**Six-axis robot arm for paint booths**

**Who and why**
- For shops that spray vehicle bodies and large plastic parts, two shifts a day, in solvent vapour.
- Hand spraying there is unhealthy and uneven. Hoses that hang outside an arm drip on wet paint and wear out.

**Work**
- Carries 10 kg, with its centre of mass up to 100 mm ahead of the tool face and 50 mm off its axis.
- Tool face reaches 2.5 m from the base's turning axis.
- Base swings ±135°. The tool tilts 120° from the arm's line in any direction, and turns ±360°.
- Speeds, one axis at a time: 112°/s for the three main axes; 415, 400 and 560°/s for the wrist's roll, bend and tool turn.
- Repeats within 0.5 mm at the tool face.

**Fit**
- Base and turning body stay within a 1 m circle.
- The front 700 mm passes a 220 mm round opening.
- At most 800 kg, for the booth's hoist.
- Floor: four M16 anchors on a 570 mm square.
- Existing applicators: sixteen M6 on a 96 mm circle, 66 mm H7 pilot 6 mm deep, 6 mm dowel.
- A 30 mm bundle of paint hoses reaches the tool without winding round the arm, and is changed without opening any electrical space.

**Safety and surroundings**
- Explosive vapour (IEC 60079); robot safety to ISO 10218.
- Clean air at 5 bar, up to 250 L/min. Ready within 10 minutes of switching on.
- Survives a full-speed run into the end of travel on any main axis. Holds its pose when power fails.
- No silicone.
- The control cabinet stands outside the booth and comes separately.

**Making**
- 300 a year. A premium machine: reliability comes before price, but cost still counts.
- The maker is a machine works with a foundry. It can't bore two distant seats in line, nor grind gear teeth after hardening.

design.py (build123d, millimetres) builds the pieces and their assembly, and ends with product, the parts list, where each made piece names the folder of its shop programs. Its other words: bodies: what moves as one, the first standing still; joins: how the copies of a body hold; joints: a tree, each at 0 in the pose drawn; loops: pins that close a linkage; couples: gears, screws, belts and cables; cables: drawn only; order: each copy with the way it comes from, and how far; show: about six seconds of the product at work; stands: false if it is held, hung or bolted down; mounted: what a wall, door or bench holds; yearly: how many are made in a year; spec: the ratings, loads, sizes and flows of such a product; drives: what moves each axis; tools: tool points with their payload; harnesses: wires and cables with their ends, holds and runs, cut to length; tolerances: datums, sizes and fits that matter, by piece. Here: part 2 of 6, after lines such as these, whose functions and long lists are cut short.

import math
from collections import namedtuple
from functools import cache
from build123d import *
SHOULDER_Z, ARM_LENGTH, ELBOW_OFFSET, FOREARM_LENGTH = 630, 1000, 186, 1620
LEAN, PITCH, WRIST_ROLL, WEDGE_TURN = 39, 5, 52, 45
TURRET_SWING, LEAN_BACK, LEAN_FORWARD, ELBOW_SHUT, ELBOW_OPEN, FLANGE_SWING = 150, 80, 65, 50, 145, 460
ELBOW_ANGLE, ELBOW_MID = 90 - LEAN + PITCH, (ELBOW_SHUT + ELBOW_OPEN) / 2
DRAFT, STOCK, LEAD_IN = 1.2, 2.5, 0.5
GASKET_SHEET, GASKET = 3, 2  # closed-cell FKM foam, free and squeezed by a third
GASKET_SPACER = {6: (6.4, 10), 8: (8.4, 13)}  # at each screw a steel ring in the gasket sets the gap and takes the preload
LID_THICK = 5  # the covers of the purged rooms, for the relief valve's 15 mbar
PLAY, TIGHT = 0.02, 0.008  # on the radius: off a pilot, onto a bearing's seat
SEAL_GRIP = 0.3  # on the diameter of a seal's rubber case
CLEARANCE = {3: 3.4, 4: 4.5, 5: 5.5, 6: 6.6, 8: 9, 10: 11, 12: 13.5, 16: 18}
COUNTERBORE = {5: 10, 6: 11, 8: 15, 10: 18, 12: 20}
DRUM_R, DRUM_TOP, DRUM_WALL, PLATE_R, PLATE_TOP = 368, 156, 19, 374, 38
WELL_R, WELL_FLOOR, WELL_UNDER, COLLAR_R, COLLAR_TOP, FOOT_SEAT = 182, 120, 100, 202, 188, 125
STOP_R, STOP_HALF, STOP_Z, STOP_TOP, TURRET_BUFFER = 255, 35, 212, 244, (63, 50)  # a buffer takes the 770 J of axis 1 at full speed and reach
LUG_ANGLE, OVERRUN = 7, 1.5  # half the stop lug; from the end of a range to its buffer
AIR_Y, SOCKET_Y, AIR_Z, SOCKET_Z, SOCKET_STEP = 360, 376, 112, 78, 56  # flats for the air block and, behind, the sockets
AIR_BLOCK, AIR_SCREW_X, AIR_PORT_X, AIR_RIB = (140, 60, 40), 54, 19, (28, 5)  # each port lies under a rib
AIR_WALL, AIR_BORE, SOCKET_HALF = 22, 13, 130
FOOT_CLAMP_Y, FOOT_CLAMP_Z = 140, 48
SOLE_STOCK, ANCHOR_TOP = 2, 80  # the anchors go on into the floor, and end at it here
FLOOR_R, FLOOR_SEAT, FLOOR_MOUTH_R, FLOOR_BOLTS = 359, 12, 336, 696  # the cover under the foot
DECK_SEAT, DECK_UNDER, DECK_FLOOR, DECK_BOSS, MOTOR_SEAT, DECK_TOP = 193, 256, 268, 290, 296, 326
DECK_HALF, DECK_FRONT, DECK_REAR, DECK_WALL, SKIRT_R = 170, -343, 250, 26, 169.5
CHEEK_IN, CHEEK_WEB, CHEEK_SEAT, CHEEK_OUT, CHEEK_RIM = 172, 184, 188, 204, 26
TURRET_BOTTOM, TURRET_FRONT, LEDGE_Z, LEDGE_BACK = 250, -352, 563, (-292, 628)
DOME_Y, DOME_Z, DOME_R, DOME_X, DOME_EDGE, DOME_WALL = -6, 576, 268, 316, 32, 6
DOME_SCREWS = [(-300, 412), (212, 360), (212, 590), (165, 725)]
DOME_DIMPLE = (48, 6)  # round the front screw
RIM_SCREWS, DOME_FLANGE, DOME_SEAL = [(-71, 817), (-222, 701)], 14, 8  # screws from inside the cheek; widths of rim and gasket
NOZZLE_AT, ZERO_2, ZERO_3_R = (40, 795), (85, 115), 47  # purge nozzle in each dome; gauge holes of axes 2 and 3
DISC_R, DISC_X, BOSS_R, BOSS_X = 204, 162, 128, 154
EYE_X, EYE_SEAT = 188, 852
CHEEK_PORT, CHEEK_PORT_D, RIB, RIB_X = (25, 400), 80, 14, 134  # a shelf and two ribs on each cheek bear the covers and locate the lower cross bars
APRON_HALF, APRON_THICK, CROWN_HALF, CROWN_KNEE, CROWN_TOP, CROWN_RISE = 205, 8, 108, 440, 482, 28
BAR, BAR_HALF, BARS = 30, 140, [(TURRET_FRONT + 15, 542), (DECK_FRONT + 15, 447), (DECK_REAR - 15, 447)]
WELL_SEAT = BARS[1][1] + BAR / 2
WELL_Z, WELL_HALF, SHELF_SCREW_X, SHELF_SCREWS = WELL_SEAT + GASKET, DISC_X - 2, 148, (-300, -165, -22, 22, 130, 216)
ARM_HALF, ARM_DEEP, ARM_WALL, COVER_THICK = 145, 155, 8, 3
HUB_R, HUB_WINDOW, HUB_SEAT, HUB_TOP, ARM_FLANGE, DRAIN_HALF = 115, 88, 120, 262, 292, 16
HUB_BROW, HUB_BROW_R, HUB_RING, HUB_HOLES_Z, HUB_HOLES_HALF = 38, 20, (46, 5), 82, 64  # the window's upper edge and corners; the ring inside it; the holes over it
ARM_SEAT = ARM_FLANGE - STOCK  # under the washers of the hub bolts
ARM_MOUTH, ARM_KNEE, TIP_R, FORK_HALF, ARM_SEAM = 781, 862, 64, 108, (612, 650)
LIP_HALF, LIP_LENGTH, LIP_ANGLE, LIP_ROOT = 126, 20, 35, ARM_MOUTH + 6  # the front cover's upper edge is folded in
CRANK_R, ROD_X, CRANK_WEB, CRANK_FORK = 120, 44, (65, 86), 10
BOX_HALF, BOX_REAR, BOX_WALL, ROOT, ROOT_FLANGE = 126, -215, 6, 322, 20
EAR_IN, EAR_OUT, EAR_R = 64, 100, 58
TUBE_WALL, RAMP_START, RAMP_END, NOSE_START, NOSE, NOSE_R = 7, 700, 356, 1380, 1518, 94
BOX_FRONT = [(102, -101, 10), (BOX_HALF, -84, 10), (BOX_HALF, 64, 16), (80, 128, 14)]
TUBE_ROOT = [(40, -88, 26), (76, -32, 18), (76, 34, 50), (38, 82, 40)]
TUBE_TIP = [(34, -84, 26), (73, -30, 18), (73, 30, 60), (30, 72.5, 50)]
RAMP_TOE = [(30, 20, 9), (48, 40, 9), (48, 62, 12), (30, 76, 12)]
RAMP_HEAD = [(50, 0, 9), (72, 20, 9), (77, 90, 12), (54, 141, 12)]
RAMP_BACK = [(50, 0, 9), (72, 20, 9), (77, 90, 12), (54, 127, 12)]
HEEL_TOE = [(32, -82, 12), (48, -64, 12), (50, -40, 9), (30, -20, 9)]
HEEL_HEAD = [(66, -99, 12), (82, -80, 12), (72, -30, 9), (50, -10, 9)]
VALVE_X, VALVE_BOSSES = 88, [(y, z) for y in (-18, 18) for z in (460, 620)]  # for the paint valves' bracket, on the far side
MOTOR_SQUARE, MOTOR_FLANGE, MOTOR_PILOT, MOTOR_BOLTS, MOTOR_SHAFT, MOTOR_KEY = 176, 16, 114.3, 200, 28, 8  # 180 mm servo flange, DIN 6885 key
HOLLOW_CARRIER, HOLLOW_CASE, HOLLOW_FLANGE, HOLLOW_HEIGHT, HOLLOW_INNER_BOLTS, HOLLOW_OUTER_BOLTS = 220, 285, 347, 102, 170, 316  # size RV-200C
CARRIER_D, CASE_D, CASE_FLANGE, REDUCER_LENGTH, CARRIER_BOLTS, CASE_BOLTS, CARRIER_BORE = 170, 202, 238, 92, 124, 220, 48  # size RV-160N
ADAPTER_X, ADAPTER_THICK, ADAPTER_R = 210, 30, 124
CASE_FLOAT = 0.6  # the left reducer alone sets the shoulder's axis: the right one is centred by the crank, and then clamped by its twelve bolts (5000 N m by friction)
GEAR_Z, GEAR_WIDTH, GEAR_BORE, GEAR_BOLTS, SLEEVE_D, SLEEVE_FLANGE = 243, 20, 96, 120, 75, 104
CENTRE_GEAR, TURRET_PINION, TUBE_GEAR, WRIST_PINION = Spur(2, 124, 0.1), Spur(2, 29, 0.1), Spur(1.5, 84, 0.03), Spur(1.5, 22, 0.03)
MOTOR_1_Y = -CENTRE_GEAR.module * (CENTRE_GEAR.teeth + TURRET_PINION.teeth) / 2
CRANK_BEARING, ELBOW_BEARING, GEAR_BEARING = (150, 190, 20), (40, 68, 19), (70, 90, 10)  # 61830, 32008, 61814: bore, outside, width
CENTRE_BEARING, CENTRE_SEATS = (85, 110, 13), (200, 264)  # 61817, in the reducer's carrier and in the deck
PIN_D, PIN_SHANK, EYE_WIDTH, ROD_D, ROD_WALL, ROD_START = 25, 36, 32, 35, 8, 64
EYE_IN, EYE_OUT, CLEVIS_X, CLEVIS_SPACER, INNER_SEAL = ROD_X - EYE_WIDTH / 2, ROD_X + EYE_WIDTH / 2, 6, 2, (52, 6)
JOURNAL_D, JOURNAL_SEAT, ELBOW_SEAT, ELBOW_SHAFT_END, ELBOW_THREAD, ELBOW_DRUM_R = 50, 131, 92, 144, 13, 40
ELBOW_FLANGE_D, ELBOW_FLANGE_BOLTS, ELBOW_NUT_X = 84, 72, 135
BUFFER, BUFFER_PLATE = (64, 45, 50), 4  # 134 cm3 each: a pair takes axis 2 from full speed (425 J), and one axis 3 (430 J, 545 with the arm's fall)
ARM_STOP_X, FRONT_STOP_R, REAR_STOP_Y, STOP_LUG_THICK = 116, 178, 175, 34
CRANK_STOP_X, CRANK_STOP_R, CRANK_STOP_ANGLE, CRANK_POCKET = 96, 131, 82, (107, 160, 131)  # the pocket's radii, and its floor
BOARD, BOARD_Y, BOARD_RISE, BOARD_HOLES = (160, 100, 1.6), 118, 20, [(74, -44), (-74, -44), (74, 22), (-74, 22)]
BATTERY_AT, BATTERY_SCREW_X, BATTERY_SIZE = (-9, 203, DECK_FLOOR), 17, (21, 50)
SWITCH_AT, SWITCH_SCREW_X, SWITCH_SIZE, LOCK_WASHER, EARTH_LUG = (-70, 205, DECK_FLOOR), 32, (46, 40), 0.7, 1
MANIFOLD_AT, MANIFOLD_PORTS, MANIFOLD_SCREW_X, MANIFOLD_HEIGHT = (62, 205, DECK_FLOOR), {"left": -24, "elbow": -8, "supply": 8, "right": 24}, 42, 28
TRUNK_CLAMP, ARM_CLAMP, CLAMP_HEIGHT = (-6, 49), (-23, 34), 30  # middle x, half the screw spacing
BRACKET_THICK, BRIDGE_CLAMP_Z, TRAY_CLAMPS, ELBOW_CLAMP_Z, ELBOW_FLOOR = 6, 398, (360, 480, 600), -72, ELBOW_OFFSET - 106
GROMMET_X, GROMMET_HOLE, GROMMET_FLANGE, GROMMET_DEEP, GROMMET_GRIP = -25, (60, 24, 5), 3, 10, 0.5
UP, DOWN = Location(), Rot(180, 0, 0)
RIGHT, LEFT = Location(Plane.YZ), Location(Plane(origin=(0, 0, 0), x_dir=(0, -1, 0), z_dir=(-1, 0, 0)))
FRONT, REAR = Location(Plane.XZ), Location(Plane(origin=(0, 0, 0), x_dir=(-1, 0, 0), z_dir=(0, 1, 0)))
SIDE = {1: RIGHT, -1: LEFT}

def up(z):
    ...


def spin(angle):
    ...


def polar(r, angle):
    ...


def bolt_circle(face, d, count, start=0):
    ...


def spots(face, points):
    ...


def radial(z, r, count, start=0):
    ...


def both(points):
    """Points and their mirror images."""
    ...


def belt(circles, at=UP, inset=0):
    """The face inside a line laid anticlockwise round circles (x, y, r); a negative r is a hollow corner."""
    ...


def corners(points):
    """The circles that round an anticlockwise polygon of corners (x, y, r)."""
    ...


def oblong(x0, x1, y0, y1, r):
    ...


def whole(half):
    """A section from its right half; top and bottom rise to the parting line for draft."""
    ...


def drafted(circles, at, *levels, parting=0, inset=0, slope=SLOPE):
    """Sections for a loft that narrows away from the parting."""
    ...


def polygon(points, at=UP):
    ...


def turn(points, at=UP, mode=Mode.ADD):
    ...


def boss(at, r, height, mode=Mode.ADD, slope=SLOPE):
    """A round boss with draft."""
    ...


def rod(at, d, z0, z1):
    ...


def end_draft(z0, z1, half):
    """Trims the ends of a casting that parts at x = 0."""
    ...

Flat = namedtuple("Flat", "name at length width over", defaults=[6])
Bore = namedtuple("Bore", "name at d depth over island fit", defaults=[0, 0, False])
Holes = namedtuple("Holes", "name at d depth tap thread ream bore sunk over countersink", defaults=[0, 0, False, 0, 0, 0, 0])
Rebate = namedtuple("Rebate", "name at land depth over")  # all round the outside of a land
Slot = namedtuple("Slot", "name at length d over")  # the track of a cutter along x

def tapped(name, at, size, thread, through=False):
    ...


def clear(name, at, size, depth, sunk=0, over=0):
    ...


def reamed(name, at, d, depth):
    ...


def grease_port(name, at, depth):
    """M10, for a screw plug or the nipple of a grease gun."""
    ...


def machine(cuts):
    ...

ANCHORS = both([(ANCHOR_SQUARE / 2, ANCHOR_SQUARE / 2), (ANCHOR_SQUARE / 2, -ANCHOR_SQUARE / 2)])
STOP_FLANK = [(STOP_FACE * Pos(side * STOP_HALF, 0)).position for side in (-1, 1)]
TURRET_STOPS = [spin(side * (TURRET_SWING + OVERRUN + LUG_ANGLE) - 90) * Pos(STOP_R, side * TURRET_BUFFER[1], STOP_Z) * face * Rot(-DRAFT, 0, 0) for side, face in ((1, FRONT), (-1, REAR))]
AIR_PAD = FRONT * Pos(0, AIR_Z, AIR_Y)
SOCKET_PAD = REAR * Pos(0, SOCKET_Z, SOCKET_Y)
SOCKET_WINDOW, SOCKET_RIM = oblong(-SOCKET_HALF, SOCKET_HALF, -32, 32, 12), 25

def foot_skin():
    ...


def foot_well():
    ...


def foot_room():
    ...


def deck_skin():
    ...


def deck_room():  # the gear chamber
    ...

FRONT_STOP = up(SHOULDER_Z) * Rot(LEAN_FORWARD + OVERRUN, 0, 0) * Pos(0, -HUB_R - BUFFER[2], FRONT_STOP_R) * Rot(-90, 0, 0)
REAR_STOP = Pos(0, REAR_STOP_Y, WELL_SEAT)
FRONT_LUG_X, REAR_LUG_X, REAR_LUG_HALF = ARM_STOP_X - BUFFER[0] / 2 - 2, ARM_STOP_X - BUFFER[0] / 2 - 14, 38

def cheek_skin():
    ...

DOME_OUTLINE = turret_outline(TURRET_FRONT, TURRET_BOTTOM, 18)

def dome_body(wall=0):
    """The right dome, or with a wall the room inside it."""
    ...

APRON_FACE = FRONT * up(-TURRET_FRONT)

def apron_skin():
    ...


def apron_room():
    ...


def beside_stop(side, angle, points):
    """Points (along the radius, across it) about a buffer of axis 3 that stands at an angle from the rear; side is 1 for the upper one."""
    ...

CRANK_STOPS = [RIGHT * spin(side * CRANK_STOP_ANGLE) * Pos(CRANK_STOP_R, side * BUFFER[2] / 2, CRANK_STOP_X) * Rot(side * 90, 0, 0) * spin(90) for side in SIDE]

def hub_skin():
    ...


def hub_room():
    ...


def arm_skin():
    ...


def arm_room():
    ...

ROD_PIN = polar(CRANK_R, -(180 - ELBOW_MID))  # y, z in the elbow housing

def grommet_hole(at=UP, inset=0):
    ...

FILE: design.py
@cache
def tube_body(wall=0):
    """The horizontal tube, or with a wall the room inside it."""
    with BuildPart() as tube:
        loft([belt(whole(TUBE_ROOT), up(ROOT), wall), belt(whole(TUBE_TIP), up(NOSE - 4 - 3 * wall), wall)], ruled=True)
        loft([belt(whole(RAMP_BACK), up(ROOT + 2), wall), belt(whole(RAMP_HEAD), up(RAMP_END), wall), belt(whole(RAMP_TOE), up(RAMP_START), wall)], ruled=True)
        loft([belt(whole(HEEL_HEAD), up(ROOT + 2), wall), belt(whole(HEEL_TOE), up(520), wall)], ruled=True)
        if wall:
            split(bisect_by=Plane.XY.offset(ROOT + ROOT_FLANGE), keep=Keep.TOP)
            add(rod(UP, 133, ROOT - 15, ROOT + 40))
            turn([(0, NOSE_START), (60, NOSE_START), (NOSE_R - 12, NOSE - 36), (70, NOSE - 22), (70, NOSE + 15), (0, NOSE + 15)])
        else:
            turn([(0, NOSE_START), (68, NOSE_START), (NOSE_R, NOSE - 16), (NOSE_R, NOSE + 8), (0, NOSE + 8)])
    return tube.part


@cache
def tube_skin():
    with BuildPart() as skin:
        add(tube_body())
        end_draft(ROOT - 20, NOSE + 1.5, NOSE_R + 4)
        extrude(belt(whole(BOX_FRONT), up(ROOT - STOCK)), ROOT_FLANGE + STOCK)
        for y, z in VALVE_BOSSES:
            boss(Pos(18 - VALVE_X, y, z) * LEFT, 9, 18)
    return skin.part


# ================================================================ foot
def clamp_holes(places, clamp):
    return [at * Pos(side * clamp[1], 0, 0) for at in places for side in (1, -1)]


FOOT_TRUNK = Pos(TRUNK_CLAMP[0], FOOT_CLAMP_Y, FOOT_CLAMP_Z) * DOWN
FOOT_HOSE = Pos(ARM_CLAMP[0], -FOOT_CLAMP_Y, FOOT_CLAMP_Z) * DOWN
SOCKET_SCREWS = both([(x, y) for x in (48, SOCKET_HALF + 5) for y in (44, -44)])
FLOOR_SCREWS = [polar(FLOOR_BOLTS / 2, 22.5 * k) for k in range(16)]
FOOT = dict(
    **{f"sole{side}": Flat("sole", Pos(0, side * 188, 0) * DOWN, 760, 380, SOLE_STOCK) for side in SIDE},
    anchors=clear("anchor holes", spots(up(PLATE_TOP), ANCHORS), 16, PLATE_TOP),
    pad=Bore("reducer pad", up(FOOT_SEAT + 4), 262, 0, 3),
    seat=Bore("carrier seat", up(FOOT_SEAT + 4), HOLLOW_CARRIER, 4, fit=True),
    way=Bore("cable way", up(FOOT_SEAT), SLEEVE_D + 6, FOOT_SEAT - WELL_UNDER + 1),
    seal=Bore("seal seat", up(COLLAR_TOP), 372, 12, fit=True),
    carrier=tapped("carrier bolts", bolt_circle(up(FOOT_SEAT), HOLLOW_INNER_BOLTS, 12, 15), 12, FOOT_SEAT - WELL_UNDER, True),
    stops=tapped("buffers", TURRET_STOPS, 12, 24),
    zero=reamed("gauge hole, axis 1", [Pos(0, STOP_FLANK[1].Y + 0.3, STOP_Z) * REAR], 6, 10),
    grease=grease_port("grease inlet", radial(DRUM_TOP + 11, COLLAR_R, 1, 140), 22),
    ledge=Bore("floor gasket seat", up(FLOOR_SEAT) * DOWN, 2 * FLOOR_R + 4, 0, STOCK + 1),
    air_pad=Flat("air gasket seat", AIR_PAD * Pos(0, 6), AIR_BLOCK[0] + 30, AIR_BLOCK[1] + 16, 4),
    socket_pad=Flat("socket gasket seat", SOCKET_PAD * Pos(0, -10), 2 * SOCKET_HALF + 74, 146),
    floor=tapped("floor cover", spots(up(FLOOR_SEAT) * DOWN, FLOOR_SCREWS), 6, 15),
    block=tapped("air block", spots(AIR_PAD, both([(AIR_SCREW_X, 0)])), 8, AIR_WALL, True),
    air=Holes("air ways", spots(AIR_PAD, both([(AIR_PORT_X, 0)])), 25, AIR_WALL + 2),
    plate=tapped("socket plate", spots(SOCKET_PAD, SOCKET_SCREWS), 6, 15),
    clamps=tapped("cable clamps", clamp_holes([FOOT_TRUNK], TRUNK_CLAMP) + clamp_holes([FOOT_HOSE], ARM_CLAMP), 6, 14),
    earth=tapped("earth studs", [Pos(x, FOOT_CLAMP_Y, FOOT_CLAMP_Z) * DOWN for x in (64, -78)], 6, 14))


def make_foot():
    with BuildPart() as foot:
        add(foot_skin())
        add([foot_well(), foot_room()], mode=Mode.SUBTRACT)
        machine(FOOT.values())
    return foot.part


AIR_FACE = AIR_BLOCK[2] - AIR_RIB[1]
AIR_STEPS = [*[Flat("screw seat", Pos(side * (AIR_PORT_X + AIR_RIB[0] / 2 + 20), 0, AIR_FACE) * spin(90), AIR_BLOCK[1] + 2, 40, AIR_RIB[1]) for side in SIDE],
             Flat("groove", up(AIR_FACE) * spin(90), AIR_BLOCK[1] + 2, 2 * AIR_PORT_X - AIR_RIB[0], AIR_RIB[1])]
AIR = dict(
    screws=clear("screw holes", spots(up(AIR_FACE), both([(AIR_SCREW_X, 0)])), 8, AIR_FACE),
    ports=tapped("supply and exhaust ports", spots(Pos(0, AIR_BLOCK[1] / 2, 24) * REAR, both([(AIR_PORT_X, 0)])), 20, 14)._replace(depth=42),
    outlet=tapped("supply hose", [Pos(AIR_PORT_X, 0) * DOWN], 10, 11)._replace(depth=23),
    exhaust=tapped("flow switch", [Pos(-AIR_PORT_X, 0) * DOWN], 20, 12)._replace(depth=21))


def make_air_block():
    with BuildPart() as block:
        with BuildSketch():
            RectangleRounded(*AIR_BLOCK[:2], 8)
        extrude(amount=AIR_BLOCK[2])
        machine([*AIR_STEPS, *AIR.values()])
    return block.part


SOCKET_END = SOCKET_HALF - 24
SOCKETS = {"relief": (-SOCKET_END, 0, 32), "link": (-SOCKET_STEP, 0, 25), "main power": (0, 0, 40), "wrist power": (SOCKET_STEP, 0, 40), "flow": (SOCKET_END, 14, 16)}  # place, thread
SOCKET_EARTH = tapped("earth stud", [Pos(SOCKET_HALF - 10, -16) * DOWN], 6, LID_THICK, True)


def make_socket_plate():
    with BuildPart() as plate:
        with BuildSketch():
            add(belt(SOCKET_WINDOW, inset=-SOCKET_RIM))
            with Locations(SOCKET_SCREWS):
                Circle(CLEARANCE[6] / 2, mode=Mode.SUBTRACT)
            for x, y, thread in SOCKETS.values():
                with Locations((x, y)):
                    Circle(thread / 2 + 0.25, mode=Mode.SUBTRACT)
        extrude(amount=LID_THICK)
        machine([SOCKET_EARTH])
    return plate.part


def make_gasket(outline, openings, screws=(), size=6):  # drawn free, about the middle of its gap
    with BuildPart() as gasket:
        with BuildSketch():
            add(outline)
            add(openings, mode=Mode.SUBTRACT)
            for at in screws:
                with Locations(at):
                    Circle(GASKET_SPACER[size][1] / 2 - SEAL_GRIP, mode=Mode.SUBTRACT)
        extrude(amount=GASKET_SHEET)
    return gasket.part


def disc(r, x=0):
    return Pos(x, 0) * Face(Wire.make_circle(r))


def make_socket_gasket():
    return make_gasket(belt(SOCKET_WINDOW, inset=-SOCKET_RIM), [belt(SOCKET_WINDOW)], SOCKET_SCREWS)


def make_air_gasket():
    length, width, _ = AIR_BLOCK
    return make_gasket(belt(oblong(-length / 2, length / 2, -width / 2, width / 2, 8)), [disc(12.5, side * AIR_PORT_X) for side in SIDE], both([(AIR_SCREW_X, 0)]), 8)


def make_floor_gasket():
    return make_gasket(disc(FLOOR_R), [disc(FLOOR_MOUTH_R)], FLOOR_SCREWS)


def make_floor_cover():
    with BuildPart() as cover:
        with BuildSketch():
            Circle(FLOOR_R)
            with Locations(FLOOR_SCREWS):
                Circle(CLEARANCE[6] / 2, mode=Mode.SUBTRACT)
        extrude(amount=LID_THICK)
    return cover.part


# ================================================================ axis 1
def half_angle(gear, r):
    """Half the angle that an involute tooth of 20 degrees takes up at a radius."""
    pitch_r, pressure = gear.module * gear.teeth / 2, math.radians(20)
    roll = math.acos(min(1, pitch_r * math.cos(pressure) / r))
    return math.degrees((math.pi * gear.module / 2 - gear.backlash) / 2 / pitch_r + math.tan(pressure) - pressure - math.tan(roll) + roll)


def spur_outline(gear, at):
    """The gaps round the teeth, the first of which is on +x."""
    root, tip = (gear.module * (gear.teeth / 2 + height) for height in (-1.25, 1))
    radii, step, edges = [root + (tip - root) * k / 5 for k in range(6)], 360 / gear.teeth, []
    for k in range(gear.teeth):
        rising, falling = ([Vector(polar(r, k * step + side * half_angle(gear, r))) for r in radii] for side in (-1, 1))
        edges += [Edge.make_spline(rising), Edge.make_three_point_arc(rising[-1], polar(tip, k * step), falling[-1]), Edge.make_spline(falling[::-1]),
                  Edge.make_three_point_arc(falling[0], polar(root, (k + 0.5) * step), polar(root, (k + 1) * step - half_angle(gear, root)))]
    return at * Face(Wire.make_circle(tip + 2), [Wire(edges)])


def hob(gear, z0, z1):
    extrude(spur_outline(gear, up(z0 - 1)), z1 - z0 + 2, dir=(0, 0, 1), mode=Mode.SUBTRACT, clean=False)


def tip_r(gear):
    return gear.module * (gear.teeth / 2 + 1) - PLAY


def keyway(width, to, z0, z1):
    add(Pos(0, -width / 2, z0) * Solid.make_box(to, width, z1 - z0), mode=Mode.SUBTRACT, clean=False)


MOTOR_1 = Pos(0, MOTOR_1_Y, MOTOR_SEAT)
BRIDGE, BRIDGE_FEET = Pos(0, CLAMP_HEIGHT / 2, DECK_BOSS), both([(72, 30)])
SLEEVE_SCREWS = bolt_circle(UP, 90, 3, 90)
DECK_BOLTS = [at for at in bolt_circle(UP, HOLLOW_OUTER_BOLTS, 12, 15) if at.position.Y > MOTOR_1_Y + 10]  # none under the motor
CHEEK_BOLTS, CHEEK_DOWELS = [(y, z) for y in (-290, -180, 110, 205) for z in (281, 309)], [(-235, 295), (158, 295)]
TURRET_ENDS, BAR_FACE_X = {"front": FRONT * up(-DECK_FRONT), "rear": REAR * up(DECK_REAR)}, (58, 110)
RIB_SCREW_Z = 375
END_SCREWS = both([(x, z) for z in (300, BARS[1][1]) for x in BAR_FACE_X] + [(SHELF_SCREW_X, RIB_SCREW_Z)])
DECK = dict(
    face=Bore("skirt face", up(DECK_SEAT) * DOWN, 2 * SKIRT_R + 4, 0, 3),
    seat=Bore("case seat", up(DECK_SEAT) * DOWN, HOLLOW_CASE, 28, fit=True),
    pad=Bore("motor pad", MOTOR_1, 246, 0, 3),
    pilot=Bore("motor pilot", MOTOR_1, MOTOR_PILOT, 6, fit=True),
    pinion=Bore("pinion way", MOTOR_1 * up(-6), 70, 23),
    recess=Bore("sleeve seat", up(DECK_BOSS), SLEEVE_FLANGE + 1, 2),
    sleeve=Bore("sleeve bore", up(DECK_BOSS - 2), SLEEVE_D + 0.2, 19),
    bearing=Bore("centre gear bearing", up(CENTRE_SEATS[1]) * DOWN, CENTRE_BEARING[1], CENTRE_BEARING[2] + 0.1, fit=True),
    relief=Bore("inner ring relief", up(CENTRE_SEATS[1] + CENTRE_BEARING[2]) * DOWN, CENTRE_BEARING[1] - 6, 1.5),
    grease=grease_port("grease outlet", radial(DECK_UNDER - 20, SKIRT_R, 1, 120), 32),
    zero=reamed("gauge hole, axis 1", [TURRET_ENDS["rear"] * Pos(0, DECK_UNDER + 9)], 6, 9),
    guide=tapped("paint hose guide", spots(TURRET_ENDS["rear"], both([(DECK_HALF - DECK_WALL / 2, DECK_FLOOR)])), 8, 14),
    manifold=tapped("air manifold", spots(Pos(MANIFOLD_AT), both([(MANIFOLD_SCREW_X, 0)])), 6, DECK_FLOOR - DECK_UNDER, True),
    **{f"{end}_top": Flat("seat of the cheeks' ribs", Pos(0, y, DECK_TOP), 2 * DECK_HALF + 10, 20, 3) for end, y in (("front", DECK_FRONT + 5), ("rear", DECK_REAR - 5))},
    spots=Holes("bolt seats", [up(DECK_BOSS - 2) * at for at in DECK_BOLTS], 25, 0, over=42),
    bolts=clear("reducer bolts", [up(DECK_BOSS - 2) * at for at in DECK_BOLTS], 12, DECK_BOSS - DECK_SEAT + 2),
    motor=tapped("motor bolts", bolt_circle(MOTOR_1, MOTOR_BOLTS, 4, 45), 12, 26, True)._replace(depth=MOTOR_SEAT - DECK_UNDER + 1),
    screws=tapped("sleeve screws", [up(DECK_BOSS - 2) * at for at in SLEEVE_SCREWS], 5, 10, True),
    bridge=tapped("cable bridge", spots(BRIDGE, BRIDGE_FEET), 6, 14),
    board=tapped("board spacers", spots(Pos(0, BOARD_Y, DECK_BOSS), BOARD_HOLES), 3, 8),
    switch=tapped("pressure switch", spots(Pos(SWITCH_AT), both([(SWITCH_SCREW_X, 0)])), 6, DECK_FLOOR - DECK_UNDER, True),
    battery=tapped("backup battery", spots(Pos(BATTERY_AT) * spin(90), both([(BATTERY_SCREW_X, 0)])), 6, DECK_FLOOR - DECK_UNDER, True),
    reference=Holes("outside air to the switch", [Pos(SWITCH_AT)], 4, DECK_FLOOR - DECK_UNDER + 1),
    earth=tapped("earth stud", [Pos(-85, -35, DECK_BOSS), Pos(-115, -8, DECK_BOSS)], 6, 14),
    right=Flat("right side", RIGHT * Pos(-47, 291, DECK_HALF), 620, 80, 5),
    left=Flat("left side", LEFT * Pos(47, 291, DECK_HALF), 620, 80, 5),
    rear=Flat("rear side", REAR * Pos(0, 291, DECK_REAR), 360, 80, 5),
    front=Flat("front side", FRONT * Pos(0, 291, -DECK_FRONT), 360, 80, 5),
    cheeks=tapped("cheek bolts", [Pos(s * DECK_HALF, y, z) * SIDE[s] for s in SIDE for y, z in CHEEK_BOLTS], 12, DECK_WALL, True),
    dowels=reamed("cheek dowels", [Pos(s * DECK_HALF, y, z) * SIDE[s] for s in SIDE for y, z in CHEEK_DOWELS], 10, 15),
    **{f"{end}_cover": tapped("end cover", spots(at, END_SCREWS[:4]), 6, 16, True) for end, at in TURRET_ENDS.items()})


def make_deck():  # the turret frame is a deck and two cheeks
    with BuildPart() as deck:
        add(deck_skin())
        add(deck_room(), mode=Mode.SUBTRACT)
        machine(DECK.values())
    return deck.part


CENTRE_GEAR_SECTION = [(GEAR_BORE / 2, 0), (tip_r(CENTRE_GEAR), 0, 0), (tip_r(CENTRE_GEAR), GEAR_WIDTH, 0), (110, GEAR_WIDTH), (106, 11), (GEAR_BORE / 2, 11)]
CENTRE_GEAR_HOLES = clear("bolt holes", bolt_circle(up(11), GEAR_BOLTS, 6), 8, 11)


def make_centre_gear():
    with BuildPart() as gear:
        turn(CENTRE_GEAR_SECTION)
        machine([CENTRE_GEAR_HOLES])
        hob(CENTRE_GEAR, 0, GEAR_WIDTH)
    return gear.part


TURRET_PINION_SECTION = [(MOTOR_SHAFT / 2, -1), (tip_r(TURRET_PINION), -1, 0), (tip_r(TURRET_PINION), GEAR_WIDTH + 1, 0), (25, GEAR_WIDTH + 1), (25, 41), (MOTOR_SHAFT / 2, 41)]
TURRET_PINION_KEY = (MOTOR_KEY, MOTOR_SHAFT / 2 + 3.3, -1, 41)
TURRET_PINION_SCREW = tapped("set screw", radial(31, 25, 1), 6, 8, True)


def make_turret_pinion():
    with BuildPart() as pinion:
        turn(TURRET_PINION_SECTION)
        keyway(*TURRET_PINION_KEY)
        machine([TURRET_PINION_SCREW])
        hob(TURRET_PINION, -1, GEAR_WIDTH + 1)
    return pinion.part


SLEEVE_BORE_R, SLEEVE_END, SLEEVE_TRACK = 34, -180, -140
CABLE_SLEEVE_SECTION = [(SLEEVE_BORE_R, SLEEVE_END, 1.5), (SLEEVE_D / 2 - 1.5, SLEEVE_END), (SLEEVE_D / 2, SLEEVE_END + 5), (SLEEVE_D / 2, 0), (SLEEVE_FLANGE / 2, 0), (SLEEVE_FLANGE / 2, 6), (SLEEVE_BORE_R, 6, 3)]
CABLE_SLEEVE_HOLES = clear("screw holes", [up(6) * at for at in SLEEVE_SCREWS], 5, 6)


def make_cable_sleeve():  # its lower end is hardened and ground for the reducer's lip seal
    with BuildPart() as sleeve:
        turn(CABLE_SLEEVE_SECTION)
        machine([CABLE_SLEEVE_HOLES])
    return sleeve.part


# ================================================================ turret
def shoulder(side, x):
    return up(SHOULDER_Z) * SIDE[side] * up(x)


def on_side(side, x, points):
    return [Pos(side * x, y, z) * SIDE[side] for y, z in points]


APRON_SIDE_SCREWS, BAR_TOP_SCREW = [(162, BARS[0][1] + 9.5), (186, 460), (186, 345)], (44, 3)


def cheek_cuts(side):
    cuts = dict(
        bolts=clear("deck bolts", on_side(side, CHEEK_OUT + STOCK, CHEEK_BOLTS), 12, 40),
        heads=Holes("bolt heads", on_side(side, CHEEK_OUT, CHEEK_BOLTS), COUNTERBORE[12], 13),
        face=Bore("reducer face", shoulder(side, CHEEK_SEAT), 2 * BOSS_R + 4, 0, 3),
        seat=Bore("case seat", shoulder(side, CHEEK_SEAT), CASE_D + CASE_FLOAT * (side > 0), CHEEK_SEAT - BOSS_X - 2, fit=True),
        case=tapped("case bolts", bolt_circle(shoulder(side, CHEEK_SEAT), CASE_BOLTS, 12), 10, 23),
        pad=Flat("deck pad", Pos(side * DECK_HALF, -47, DECK_TOP - 39) * SIDE[-side], 610, 76, 3),
        **{f"rib{k}": Flat("foot of the rib", Pos(side * DECK_HALF, y, DECK_TOP - 10) * SIDE[-side], RIB + 12, 20, DECK_HALF - RIB_X + 1) for k, y in enumerate((DECK_FRONT + 5, DECK_REAR - 5))},
        well=Flat("well gasket seat", Pos(side * (WELL_HALF + 1 + REAR_LUG_X - 2) / 2, -47, WELL_SEAT) * spin(90), 610, WELL_HALF + 1 - REAR_LUG_X + 2),
        **{f"{end}_end": Flat("end gasket seat", Pos(side * (DECK_HALF + RIB_X - 2) / 2, 0, 390) * at * spin(90), 160, DECK_HALF - RIB_X + 2) for end, at in TURRET_ENDS.items()},
        lug=Flat("buffer seat", Pos(side * ARM_STOP_X, 0) * FRONT_STOP * spin(90), 56, BUFFER[0] + 6),
        buffers=tapped("buffers", [Pos(side * ARM_STOP_X, 0) * seat for seat in (FRONT_STOP, REAR_STOP)], 8, 19),
        **{f"rim{k}": Flat("dome seat", Pos(side * CHEEK_OUT, -47, z) * SIDE[side], 640, 316, 3) for k, z in enumerate((398, 702))},
        rim_screws=clear("rim screws", [at * DOWN for at in on_side(side, CHEEK_IN, RIM_SCREWS)], 8, CHEEK_OUT - CHEEK_IN, 8, CHEEK_IN - DISC_X),
        nozzle=tapped("purge nozzle", on_side(side, CHEEK_WEB, [NOZZLE_AT]), 10, 11),
        dowels=reamed("dowels", [at * DOWN for at in on_side(side, DECK_HALF, CHEEK_DOWELS)], 10, 16),
        front=Flat("apron edge", APRON_FACE * Pos(side * 171, 412, 0) * spin(90), 340, 72, 5),
        top=Flat("lifting eye seat", Pos(side * 187, 0, EYE_SEAT) * spin(90), 50, 40, 3),
        bars=clear("cross bars", on_side(side, CHEEK_OUT + STOCK, BARS), 8, CHEEK_OUT - BAR_HALF + 2 * STOCK),
        bar0=Flat("cross bar seat", on_side(side, BAR_HALF, BARS)[0] * DOWN, 40, 36, 3),
        **{f"bar{k}": Flat("cross bar notch", Pos(side * BAR_HALF, y + math.copysign(3, y), z + 3) * SIDE[-side], BAR + 6, BAR + 6, BAR_HALF - RIB_X + 1) for k, (y, z) in enumerate(BARS) if k},
        bar_heads=Holes("screw heads", on_side(side, CHEEK_OUT, BARS), COUNTERBORE[8], 9),
        dome=tapped("dome screws", on_side(side, CHEEK_OUT, DOME_SCREWS), 8, 18),
        shelf=tapped("well covers", [Pos(side * SHELF_SCREW_X, y, WELL_SEAT) for y in SHELF_SCREWS], 6, RIB, True),
        ends=tapped("end covers", [Pos(side * SHELF_SCREW_X, 0, RIB_SCREW_Z) * at for at in TURRET_ENDS.values()], 6, RIB, True),
        apron=tapped("apron screws", spots(APRON_FACE, [(side * x, z) for x, z in APRON_SIDE_SCREWS]), 6, 13),
        eye=tapped("lifting eye", [Pos(side * EYE_X, 0, EYE_SEAT)], 16, 31))  # DIN 580 M16
    if side > 0:
        cuts["zero"] = reamed("gauge hole, axis 2", [shoulder(side, DISC_X) * Pos(ZERO_2) * DOWN], 8, 12)
    return cuts


def make_right_cheek():
    with BuildPart() as cheek:
        add(cheek_skin())
        machine(cheek_cuts(1).values())
    return cheek.part


def make_left_cheek():
    with BuildPart() as cheek:
        mirror(cheek_skin(), Plane.YZ)
        machine(cheek_cuts(-1).values())
    return cheek.part


CROSS_BAR = dict(
    ends=tapped("end screws", [SIDE[side] * up(BAR_HALF) for side in SIDE], 8, 20),
    face=tapped("apron or end cover", spots(FRONT * up(BAR / 2), both([(x, 0) for x in BAR_FACE_X])), 6, 15),
    top=tapped("well cover", spots(up(BAR / 2), both([BAR_TOP_SCREW])), 6, 15))


def make_cross_bar():
    with BuildPart() as bar:
        Box(2 * BAR_HALF, BAR, BAR)
        machine(CROSS_BAR.values())
    return bar.part


DOME_SEAT = DOME_X - 16


def dome_cuts(side):
    """The rim is drawn metal to metal onto the cheek; the gasket lies in a rebate round it."""
    rim, lands = Pos(side * CHEEK_OUT, 0, LEDGE_Z - 12) * SIDE[-side], [belt(DOME_OUTLINE, RIGHT * up(side * CHEEK_OUT), inset) for inset in (DOME_FLANGE + 1, DOME_SEAL)]
    return dict(
        dimple=Bore("dimple", on_side(side, DOME_X, DOME_SCREWS)[0], *DOME_DIMPLE, 1),
        wells=Holes("screw wells", on_side(side, DOME_SEAT, DOME_SCREWS), 22, 0, over=18),
        holes=Holes("screw holes", on_side(side, DOME_SEAT, DOME_SCREWS), 10, DOME_SEAT - CHEEK_OUT + 3),
        rim=Rebate("rim", rim, lands[0], 0, 3),
        seat=Rebate("gasket seat", rim, lands[1], GASKET, 0),
        bosses=Holes("screw bosses", [at * DOWN for at in on_side(side, CHEEK_OUT, DOME_SCREWS + RIM_SCREWS)], 32, 0, over=3),
        taps=tapped("rim screws", [at * DOWN for at in on_side(side, CHEEK_OUT, RIM_SCREWS)], 8, 19))


def make_right_dome():
    with BuildPart() as dome:
        add(dome_body())
        add(dome_body(DOME_WALL), mode=Mode.SUBTRACT)
        machine(dome_cuts(1).values())
    return dome.part


def make_left_dome():
    with BuildPart() as dome:
        mirror(make_right_dome(), Plane.YZ)
    return dome.part


def make_dome_gasket():  # self-adhesive
    return make_gasket(belt(DOME_OUTLINE), [belt(DOME_OUTLINE, inset=DOME_SEAL)])


APRON_HOLES = Holes("screw holes", spots(APRON_FACE * up(APRON_THICK + 1), both(APRON_SIDE_SCREWS + [(BAR_FACE_X[0], BARS[0][1])])), CLEARANCE[6], APRON_THICK + 2)
APRON_SEATS = Holes("screw seats", APRON_HOLES.at, 13, 0, over=10)

def make_apron():
    with BuildPart() as apron:
        add(apron_skin())
        add(apron_room(), mode=Mode.SUBTRACT)
        machine([APRON_SEATS, APRON_HOLES])
    return apron.part


WELL_SCREWS = both([(BAR_TOP_SCREW[0], BARS[1][0] + BAR_TOP_SCREW[1]), *[(SHELF_SCREW_X, y) for y in SHELF_SCREWS], (BAR_TOP_SCREW[0], BARS[2][0] - BAR_TOP_SCREW[1])])
STRAP_SCREWS = tapped("cover screws", spots(up(BRACKET_THICK), [(x, side * 20) for x in (-85, 25, 95) for side in SIDE]), 6, BRACKET_THICK, True)


def buffer_ways():
    """The rear buffers stand on the cheeks' lugs, through cover and gasket."""
    x, y = (size / 2 + 1.5 for size in BUFFER[:2])
    return [belt(oblong(-x, x, -y, y, 4), Pos(side * ARM_STOP_X, REAR_STOP_Y)) for side in SIDE]


def make_well_cover(end):
    """The front or the rear half; the two squeeze the cable grommet between them, and are screwed, on sealant, to a strap under their seam."""
    with BuildPart() as cover:
        with BuildSketch():
            add(belt(oblong(-WELL_HALF, WELL_HALF, *sorted((math.copysign(0.2, end), end)), 2)))
            add([grommet_hole(Pos(GROMMET_X, 0)), *buffer_ways()], mode=Mode.SUBTRACT)
            with Locations([(x, y) for x, y, *_ in WELL_SCREWS + [at.position for at in STRAP_SCREWS.at] if y * end > 0]):
                Circle(CLEARANCE[6] / 2, mode=Mode.SUBTRACT)
        extrude(amount=LID_THICK)
    return cover.part


def make_seam_strap():
    with BuildPart() as strap:
        with BuildSketch():
            RectangleRounded(2 * RIB_X - 5, 60, 4)
            add(grommet_hole(Pos(GROMMET_X, 0)), mode=Mode.SUBTRACT)
        extrude(amount=BRACKET_THICK)
        machine([STRAP_SCREWS])
    return strap.part


def make_well_gasket():
    x, lug = RIB_X + 1, REAR_STOP_Y - REAR_LUG_HALF + 3
    right = [(x, DECK_FRONT + BAR, 4), (x, lug, 4), (REAR_LUG_X + 1, lug, 4), (REAR_LUG_X + 1, DECK_REAR - BAR, 4)]
    opening = belt(corners(right + [(-x, y, r) for x, y, r in right[::-1]]))
    return make_gasket(belt(oblong(-WELL_HALF, WELL_HALF, DECK_FRONT, DECK_REAR, 2)), [opening, *buffer_ways()], WELL_SCREWS)


END_OUTLINE = oblong(1 - DECK_HALF, DECK_HALF - 1, DECK_UNDER + 24, WELL_SEAT, 4)


def make_end_cover():  # one at the rear, one behind the apron
    with BuildPart() as cover:
        with BuildSketch():
            add(belt(END_OUTLINE))
            with Locations(END_SCREWS):
                Circle(CLEARANCE[6] / 2, mode=Mode.SUBTRACT)
        extrude(amount=LID_THICK)
    return cover.part


def make_end_gasket():
    return make_gasket(belt(END_OUTLINE), [belt(oblong(-RIB_X - 1, RIB_X + 1, DECK_TOP - 6, WELL_SEAT - BAR, 4))], END_SCREWS)


ADAPTER_SECTION = [(87, 0), (CASE_FLANGE / 2, 0), (CASE_FLANGE / 2, -4), (ADAPTER_R, -4), (ADAPTER_R, ADAPTER_THICK), (MOTOR_PILOT / 2, ADAPTER_THICK), (MOTOR_PILOT / 2, 18), (87, 18)]
ADAPTER = dict(
    grease=grease_port("grease inlet and outlet", radial(9, ADAPTER_R, 2, 75), 38),
    case=clear("case bolts", bolt_circle(up(ADAPTER_THICK), CASE_BOLTS, 12), 10, ADAPTER_THICK, 11),
    motor=tapped("motor bolts", bolt_circle(up(ADAPTER_THICK), MOTOR_BOLTS, 4, 45), 12, ADAPTER_THICK, True))


def make_motor_adapter():
    with BuildPart() as adapter:
        turn(ADAPTER_SECTION)
        machine(ADAPTER.values())
    return adapter.part


def bend(x0, x1, t=BRACKET_THICK):
    """The corner of an angle bracket whose foot lies on z = 0 and whose leg on y = 0; inside radius t."""
    add(Solid.revolve(polygon([(x0, 0), (x1, 0), (x1, t), (x0, t)], Pos(0, 2 * t, 0) * FRONT), 90, Axis((0, 2 * t, 2 * t), (-1, 0, 0))))


def make_cable_bridge():
    t, half, arch, top = BRACKET_THICK, 86, 58, BRIDGE_CLAMP_Z - DECK_BOSS
    with BuildPart() as bridge:
        with BuildSketch(Plane.XZ):
            add(polygon([(-half, 2 * t), (half, 2 * t), (half, top - 8), (half - 20, top + 12), (20 - half, top + 12), (-half, top - 8)]))
            add(belt(oblong(-arch, arch, -20, top - 22, 14)), mode=Mode.SUBTRACT)
            with Locations([(TRUNK_CLAMP[0] + side * TRUNK_CLAMP[1], top) for side in SIDE]):
                Circle(3, mode=Mode.SUBTRACT)  # M6
        extrude(amount=-t)
        with BuildSketch():
            for side in SIDE:
                with Locations((side * (half + arch) / 2, 2 * t)):
                    Rectangle(half - arch, 36, align=(Align.CENTER, Align.MIN))
            with Locations(BRIDGE_FEET):
                Circle(CLEARANCE[6] / 2, mode=Mode.SUBTRACT)
        extrude(amount=t)
        bend(arch, half)
        bend(-half, -arch)
    return bridge.part


def make_measuring_board():
    with BuildPart() as board:
        with BuildSketch():
            Rectangle(*BOARD[:2])
            with Locations(BOARD_HOLES):
                Circle(1.6, mode=Mode.SUBTRACT)
        extrude(amount=BOARD[2])
    return board.part


# ================================================================ hub, crank, rod and vertical arm
ARM_BOLTS, ARM_DOWELS = both([(100, y) for y in (-110, -40, 40, 110)]), [(110, 0), (-110, 0)]
CRANK_SEAT = HUB_SEAT - CRANK_BEARING[2]
HUB = dict(
    face=Flat("arm face", Pos(0, 5, HUB_TOP), 300, 312),
    bolts=tapped("arm bolts", spots(up(HUB_TOP), ARM_BOLTS), 12, 28, True),
    dowels=reamed("arm dowels", spots(up(HUB_TOP), ARM_DOWELS), 10, 15),
    recess=Bore("carrier seat", LEFT * up(ARM_HALF), CARRIER_D, ARM_HALF - HUB_SEAT, fit=True),
    eye=Bore("grease plug", LEFT * up(HUB_SEAT), 62, HUB_SEAT - HUB_WINDOW + HUB_RING[1] + 1, fit=True),
    front=Holes("locating holes for a paint hose guide", spots(FRONT * Pos(ARM_CLAMP[0], HUB_HOLES_Z, HUB_R + 2), both([(HUB_HOLES_HALF, 0)])), 10, 8),
    carrier=tapped("carrier bolts", bolt_circle(LEFT * up(HUB_SEAT), CARRIER_BOLTS, 9), 12, 21),
    seat=Bore("crank bearing", RIGHT * up(ARM_HALF), CRANK_BEARING[1], ARM_HALF - CRANK_SEAT + 1, fit=True),  # H7: the ring slides to its own depth between the two reducers
    way=Bore("crank way", RIGHT * up(CRANK_SEAT - 1), CRANK_BEARING[1] - 10, CRANK_SEAT - HUB_WINDOW),
    buffers=tapped("buffers", CRANK_STOPS, 8, 19),
    zero=reamed("gauge hole, axis 2", on_side(1, ARM_HALF, [ZERO_2]), 8, ARM_HALF - HUB_WINDOW + 2),
    tooling=clear("tooling holes", [at for side in SIDE for at in on_side(side, ARM_HALF, [(-80, 100), (95, 80), (-68, 127), (60, 125)])], 8, ARM_HALF - HUB_WINDOW))


def make_shoulder_hub():
    with BuildPart() as hub:
        add(hub_skin())
        add(hub_room(), mode=Mode.SUBTRACT)
        machine(HUB.values())
    return hub.part


@cache
def crank_skin():
    angle, face = CRANK_STOP_ANGLE - (ELBOW_OPEN - ELBOW_MID) - OVERRUN, -BUFFER[2] / 2
    head = [(147, face - 24), (153, face), (92, face)]
    with BuildPart() as skin:
        loft(drafted([(0, 0, 81), (78, 0, 36)], UP, *CRANK_WEB, parting=CRANK_WEB[1]), ruled=True)
        loft(drafted(corners([*beside_stop(-1, angle, head), (CRANK_R + 34.5, 0, 60), *beside_stop(1, angle, head)]), UP, *CRANK_WEB, parting=CRANK_WEB[1]), ruled=True)
        for side in SIDE:  # with its finger, each flank of the head covers a buffer
            loft(drafted(corners(beside_stop(side, angle, [(106, face - 24), *head[:2], (109, face)])), UP, CRANK_WEB[1], CRANK_POCKET[2] - 4, parting=CRANK_WEB[1]), ruled=True)
        boss(up(CRANK_WEB[1]), 80, HUB_SEAT + STOCK - CRANK_WEB[1])
        boss(up(HUB_SEAT), CARRIER_BORE / 2 + 4, 5 + STOCK)
        boss(up(CRANK_WEB[0]), 52, CRANK_WEB[1] - CRANK_WEB[0] - 1, Mode.SUBTRACT, 0.4)
        loft(drafted([(46, -15, 33), (CRANK_R, 0, 33)], UP, CRANK_FORK, CRANK_WEB[1], parting=CRANK_WEB[1]), ruled=True)
    return skin.part


CRANK_CUTS = dict(
    fork=Flat("fork", Pos(CRANK_R, 0, ROD_X) * spin(90 - (ELBOW_OPEN - ELBOW_MID)) * RIGHT * up(-36), 130, EYE_WIDTH + 0.1, 70),
    pin=reamed("pin seat", [Pos(CRANK_R, 0, CRANK_WEB[1])], PIN_D, CRANK_WEB[1] - CRANK_FORK + 2),
    lock=tapped("set screw", radial(sum(CRANK_WEB) / 2, CRANK_R + 34, 1), 8, 24, True),
    grease=grease_port("grease outlet", [up(CRANK_WEB[1] - 1) * DOWN], HUB_SEAT + 8 - CRANK_WEB[1]),
    nose=Bore("pilot end", up(HUB_SEAT + 5), 64, 0, 3),
    pilot=Bore("pilot and carrier face", up(HUB_SEAT + 5), 170, 5, 0, CARRIER_BORE - 2 * PLAY, True),
    journal=Bore("journal", up(HUB_SEAT), CRANK_BEARING[0] + 44, CRANK_BEARING[2], 0, CRANK_BEARING[0] + 2 * TIGHT, True),
    carrier=tapped("carrier bolts", bolt_circle(up(HUB_SEAT), CARRIER_BOLTS, 9), 12, 21))


def make_crank():  # forked, so that its pin is carried on both sides of the rod end
    with BuildPart() as crank:
        add(crank_skin())
        machine(CRANK_CUTS.values())
    return crank.part


CRANK_PIN_R = PIN_D / 2 + 0.02
CRANK_PIN_SECTION = [(0, CRANK_FORK), (CRANK_PIN_R, CRANK_FORK, 1), (CRANK_PIN_R, CRANK_WEB[1] - 0.5, 1), (0, CRANK_WEB[1] - 0.5)]
CRANK_PIN_HOLE = Holes("dimple", radial(sum(CRANK_WEB) / 2, CRANK_PIN_R, 1), 8.5, 3.6, over=1)


def make_crank_pin():  # ground 0.04 tight in the fork and the rod end; a set screw stands in its dimple
    with BuildPart() as pin:
        turn(CRANK_PIN_SECTION)
        machine([CRANK_PIN_HOLE])
    return pin.part


ROD_TAPS = tapped("rod ends", [up(ROD_START) * DOWN, up(ARM_LENGTH - ROD_START)], 24, 36)


def make_parallel_rod():
    with BuildPart() as tube:
        with BuildSketch(Plane.XY.offset(ROD_START)):
            Circle(ROD_D / 2)
            Circle(ROD_D / 2 - ROD_WALL, mode=Mode.SUBTRACT)
        extrude(amount=ARM_LENGTH - 2 * ROD_START)
        machine([ROD_TAPS])
    return tube.part


CLEVIS_PIN_SECTION = [(0, CLEVIS_X + 0.5), (PIN_D / 2 - 0.015, CLEVIS_X + 0.5, 1), (PIN_D / 2 - 0.015, EYE_OUT, 0.8), (PIN_SHANK / 2 - 0.015, EYE_OUT), (PIN_SHANK / 2 - 0.015, EAR_OUT, 1), (0, EAR_OUT)]
CLEVIS_PIN_HOLE = tapped("end screw", [up(CLEVIS_X + 0.5) * DOWN], 10, 20)


def make_clevis_pin():  # its end screw draws the shoulder onto the rod end's ring, and that onto the lug
    with BuildPart() as pin:
        turn(CLEVIS_PIN_SECTION)
        machine([CLEVIS_PIN_HOLE])
    return pin.part


ARM_FRONT = FRONT * up(ARM_DEEP)
FRONT_SCREWS = both([(126, z) for z in (336, 469, 602, 735)] + [(86, 311), (86, 757)])
SIDE_SCREWS = [(-103, 783), (-62, 827), (-102, 672), (-67, 645), (128, 847), (46, 1020), (122, 690)]
SIDE_SLOT = (-11, 883)
ELBOW = up(ARM_LENGTH) * RIGHT
SHAFT_SCREWS = bolt_circle(UP, ELBOW_FLANGE_BOLTS, 4, 45)
GUIDE_SEAT, GUIDE_Z, GUIDE_THICK = REAR * up(ARM_DEEP + 2 - STOCK), (360, 535, 710), 3  # paint hose guides, on flats milled across the arm's back
ARM_CUTS = dict(
    foot=Flat("hub face", up(HUB_TOP) * DOWN, 300, 326),
    bolts=clear("hub bolts", spots(up(HUB_TOP) * DOWN, ARM_BOLTS), 12, ARM_FLANGE - HUB_TOP),
    **{f"seat{side}": Slot("washer seats", Pos(side * 64, 2, ARM_SEAT) * spin(90), 160, 125, 6) for side in SIDE},  # back-faced through the throat
    dowels=reamed("hub dowels", spots(up(HUB_TOP) * DOWN, ARM_DOWELS), 10, 16),
    front=Flat("cover seat", ARM_FRONT * Pos(0, 528, 0) * spin(90), 560, 290),
    cover=tapped("front cover", spots(ARM_FRONT, FRONT_SCREWS), 6, 13, True),
    right_well=Bore("locknut well", ELBOW * up(ARM_HALF), ELBOW_FLANGE_D + 2, ARM_HALF - JOURNAL_SEAT),
    right_bore=Bore("sleeve bore", ELBOW * up(JOURNAL_SEAT), JOURNAL_D, JOURNAL_SEAT - FORK_HALF + 1, fit=True),
    sleeve=tapped("sleeve flange", [ELBOW * up(JOURNAL_SEAT) * at for at in SHAFT_SCREWS], 6, 14),
    right_cover=tapped("right cover", on_side(1, ARM_HALF, SIDE_SCREWS), 6, ARM_WALL, True),
    left_well=Bore("flange well", ELBOW * DOWN * up(ARM_HALF), ELBOW_FLANGE_D + 2, ARM_HALF - JOURNAL_SEAT),
    left_bore=Bore("shaft bore", ELBOW * DOWN * up(JOURNAL_SEAT), JOURNAL_D, JOURNAL_SEAT - FORK_HALF + 1, fit=True),
    shaft=tapped("shaft flange", [ELBOW * up(-JOURNAL_SEAT) * at * DOWN for at in SHAFT_SCREWS], 6, 13),
    left_cover=tapped("left cover", on_side(-1, ARM_HALF, SIDE_SCREWS), 6, ARM_WALL, True),
    **{f"guide{z}": Flat("hose guide seat", GUIDE_SEAT * Pos(0, z), 260, 30) for z in GUIDE_Z},
    guides=tapped("paint hose guides", spots(GUIDE_SEAT, both([(80, z) for z in GUIDE_Z])), 10, 11, True),
    zero=reamed("gauge hole, axis 3", on_side(-1, ARM_HALF, [(0, ARM_LENGTH - ZERO_3_R)]), 6, ARM_HALF - FORK_HALF + 2),
    fork=tapped("paint hose clip, plugged", [ELBOW * spin(158.2) * Pos(TIP_R + 0.5, 12, -124) * RIGHT * Rot(DRAFT, 0, 0)], 6, 14)._replace(countersink=13.8),
    sight=Holes("sight holes", [at for side in SIDE for at in on_side(side, ARM_HALF, [SIDE_SLOT])], 18, ARM_WALL + 1))


def make_vertical_arm():
    with BuildPart() as arm:
        add(arm_skin())
        add(arm_room(), mode=Mode.SUBTRACT)
        machine(ARM_CUTS.values())
    return arm.part


def front_cover_blank(tab=0):
    with BuildSketch() as blank:
        add(belt(oblong(9 - ARM_HALF, ARM_HALF - 9, ARM_FLANGE, ARM_MOUTH, 5)))
        with Locations((0, ARM_MOUTH)):
            Rectangle(2 * LIP_HALF, LIP_ROOT - ARM_MOUTH + tab, align=(Align.CENTER, Align.MIN))
        with Locations(FRONT_SCREWS):
            Circle(CLEARANCE[6] / 2, mode=Mode.SUBTRACT)
    return blank.face()


def make_front_cover():
    fold = Axis((0, LIP_ROOT, -COVER_THICK), (-1, 0, 0))
    with BuildPart() as cover:
        extrude(front_cover_blank(), COVER_THICK)
        edge = cover.faces().sort_by(Axis.Y)[-1]
        revolve(edge, fold, LIP_ANGLE)
        extrude(edge.rotate(fold, LIP_ANGLE), LIP_LENGTH)
    return cover.part


def make_side_cover():
    with BuildPart() as cover:
        with BuildSketch():
            add(belt([(-122, ARM_SEAM[0], 4), (ARM_DEEP - 5, ARM_SEAM[1], 4), (ARM_DEEP - 28, ARM_KNEE - 8, 28), (-8, ARM_LENGTH, TIP_R + 5), (-106, 830, 20)]))
            with Locations(SIDE_SCREWS):
                Circle(CLEARANCE[6] / 2, mode=Mode.SUBTRACT)
            with Locations(SIDE_SLOT):
                SlotOverall(38, 20, rotation=90 + LEAN, mode=Mode.SUBTRACT)
        extrude(amount=COVER_THICK)
    return cover.part


TRAY = Pos(0, CLAMP_HEIGHT / 2, ARM_SEAT)
TRAY_BOLTS, TRAY_EARTH = [(x, y) for x, y in ARM_BOLTS if x < 0 < y], (-85, 140)


def make_cable_tray():
    t, x0, x1, (low, middle, high) = BRACKET_THICK, -124, -80, (z - ARM_SEAT for z in TRAY_CLAMPS)
    with BuildPart() as tray:
        with BuildSketch(Plane.XZ):
            add(polygon([(x0, 2 * t), (x1, 2 * t), (x1, 36), (x1 + 16, low - 14), (20, low - 14), (20, high + 12), (-66, high + 12), (x0, low)]))
            with Locations([(ARM_CLAMP[0] + side * ARM_CLAMP[1], z) for side in SIDE for z in (low, middle, high)] + [TRAY_EARTH]):
                Circle(3, mode=Mode.SUBTRACT)  # M6
        extrude(amount=-t)
        with BuildSketch():
            add(polygon([(x0, 2 * t), (x1, 2 * t), (x1, 110), (x0 + 17, 110), (x0, 78)]))
            with Locations([(x, y - TRAY.position.Y) for x, y in TRAY_BOLTS]):
                Circle(CLEARANCE[12] / 2, mode=Mode.SUBTRACT)
        extrude(amount=t)
        bend(x0, x1)
    return tray.part


def make_hose_guide():  # a folded strip with tumbled edges; the paint hoses are drawn through its arch
    t, half, height, end = GUIDE_THICK, 18, 38, 94
    right = [(half, height, t), (half, 0, 2 * t), (end, 0, 0.5), (end, t, 0.5), (half + t, t, t), (half + t, height + t, 2 * t)]
    with BuildPart() as guide:
        extrude(belt(corners(right + [(-x, y, r) for x, y, r in right[::-1]]), FRONT), 12, both=True)
        machine([clear("screw holes", spots(up(t), both([(80, 0)])), 10, t)])
    return guide.part


# ================================================================ elbow and horizontal arm
SHAFT_R, SHAFT_HEAD, JOURNAL_R = ELBOW_BEARING[0] / 2, -JOURNAL_SEAT - 6, JOURNAL_D / 2 + 0.02  # the journals stay tight in the arm up to 80 K of warming
ELBOW_SHAFT_SECTION = [(0, SHAFT_HEAD), (ELBOW_FLANGE_D / 2, SHAFT_HEAD), (ELBOW_FLANGE_D / 2, -JOURNAL_SEAT), (JOURNAL_R, -JOURNAL_SEAT), (JOURNAL_R, -ELBOW_SEAT),
                       (SHAFT_R, -ELBOW_SEAT), (SHAFT_R, ELBOW_SHAFT_END, 1), (0, ELBOW_SHAFT_END)]
ELBOW_SHAFT_HOLES = clear("flange screws", [up(SHAFT_HEAD) * at * DOWN for at in SHAFT_SCREWS], 6, 6)
THREAD_RELIEF = (SHAFT_R - 1.2, ELBOW_SHAFT_END - ELBOW_THREAD - 3, ELBOW_SHAFT_END - ELBOW_THREAD)


def make_elbow_shaft():  # both cones slide on (h5) and the locknut clamps them, so no press force passes their rollers; M40 x 1.5 for a KM8 locknut
    r, z0, z1 = THREAD_RELIEF
    with BuildPart() as shaft:
        turn(ELBOW_SHAFT_SECTION)
        turn([(r, z0, 0), (r + 3, z0), (r + 3, z1), (r, z1, 0)], mode=Mode.SUBTRACT)
        machine([ELBOW_SHAFT_HOLES])
    return shaft.part


ELBOW_SLEEVE_SECTION = [(SHAFT_R - TIGHT, ELBOW_SEAT), (JOURNAL_R, ELBOW_SEAT), (JOURNAL_R, JOURNAL_SEAT), (ELBOW_FLANGE_D / 2, JOURNAL_SEAT), (ELBOW_FLANGE_D / 2, ELBOW_NUT_X), (SHAFT_R - TIGHT, ELBOW_NUT_X)]
ELBOW_SLEEVE_HOLES = clear("flange screws", [up(ELBOW_NUT_X) * at for at in SHAFT_SCREWS], 6, ELBOW_NUT_X - JOURNAL_SEAT)


def make_elbow_sleeve():  # tight on the shaft and in the arm, and screwed to the arm; through it the locknut draws the fork together and preloads both bearings
    with BuildPart() as sleeve:
        turn(ELBOW_SLEEVE_SECTION)
        machine([ELBOW_SLEEVE_HOLES])
    return sleeve.part


CABLE_DRUM_SECTION = [(SHAFT_R + 0.05, 2 - EAR_IN), (ELBOW_DRUM_R, 2 - EAR_IN, 3), (ELBOW_DRUM_R, EAR_IN - 2, 3), (SHAFT_R + 0.05, EAR_IN - 2)]
CABLE_DRUM_SCREW = tapped("set screw", radial(40, ELBOW_DRUM_R, 1, 200), 6, ELBOW_DRUM_R - SHAFT_R, True)


def make_cable_drum():
    with BuildPart() as drum:
        turn(CABLE_DRUM_SECTION)
        machine([CABLE_DRUM_SCREW])
    return drum.part


ROOT_BOLTS, ROOT_DOWELS = both([(110, 48), (103, -80), (89, 92)]), both([(100, 70)])
BOX_SCREWS = both([(64, y) for y in (-90, 0, 90)]) + [(0, 110), (0, -110)]
CLEVIS = RIGHT * Pos(*ROD_PIN, 0)
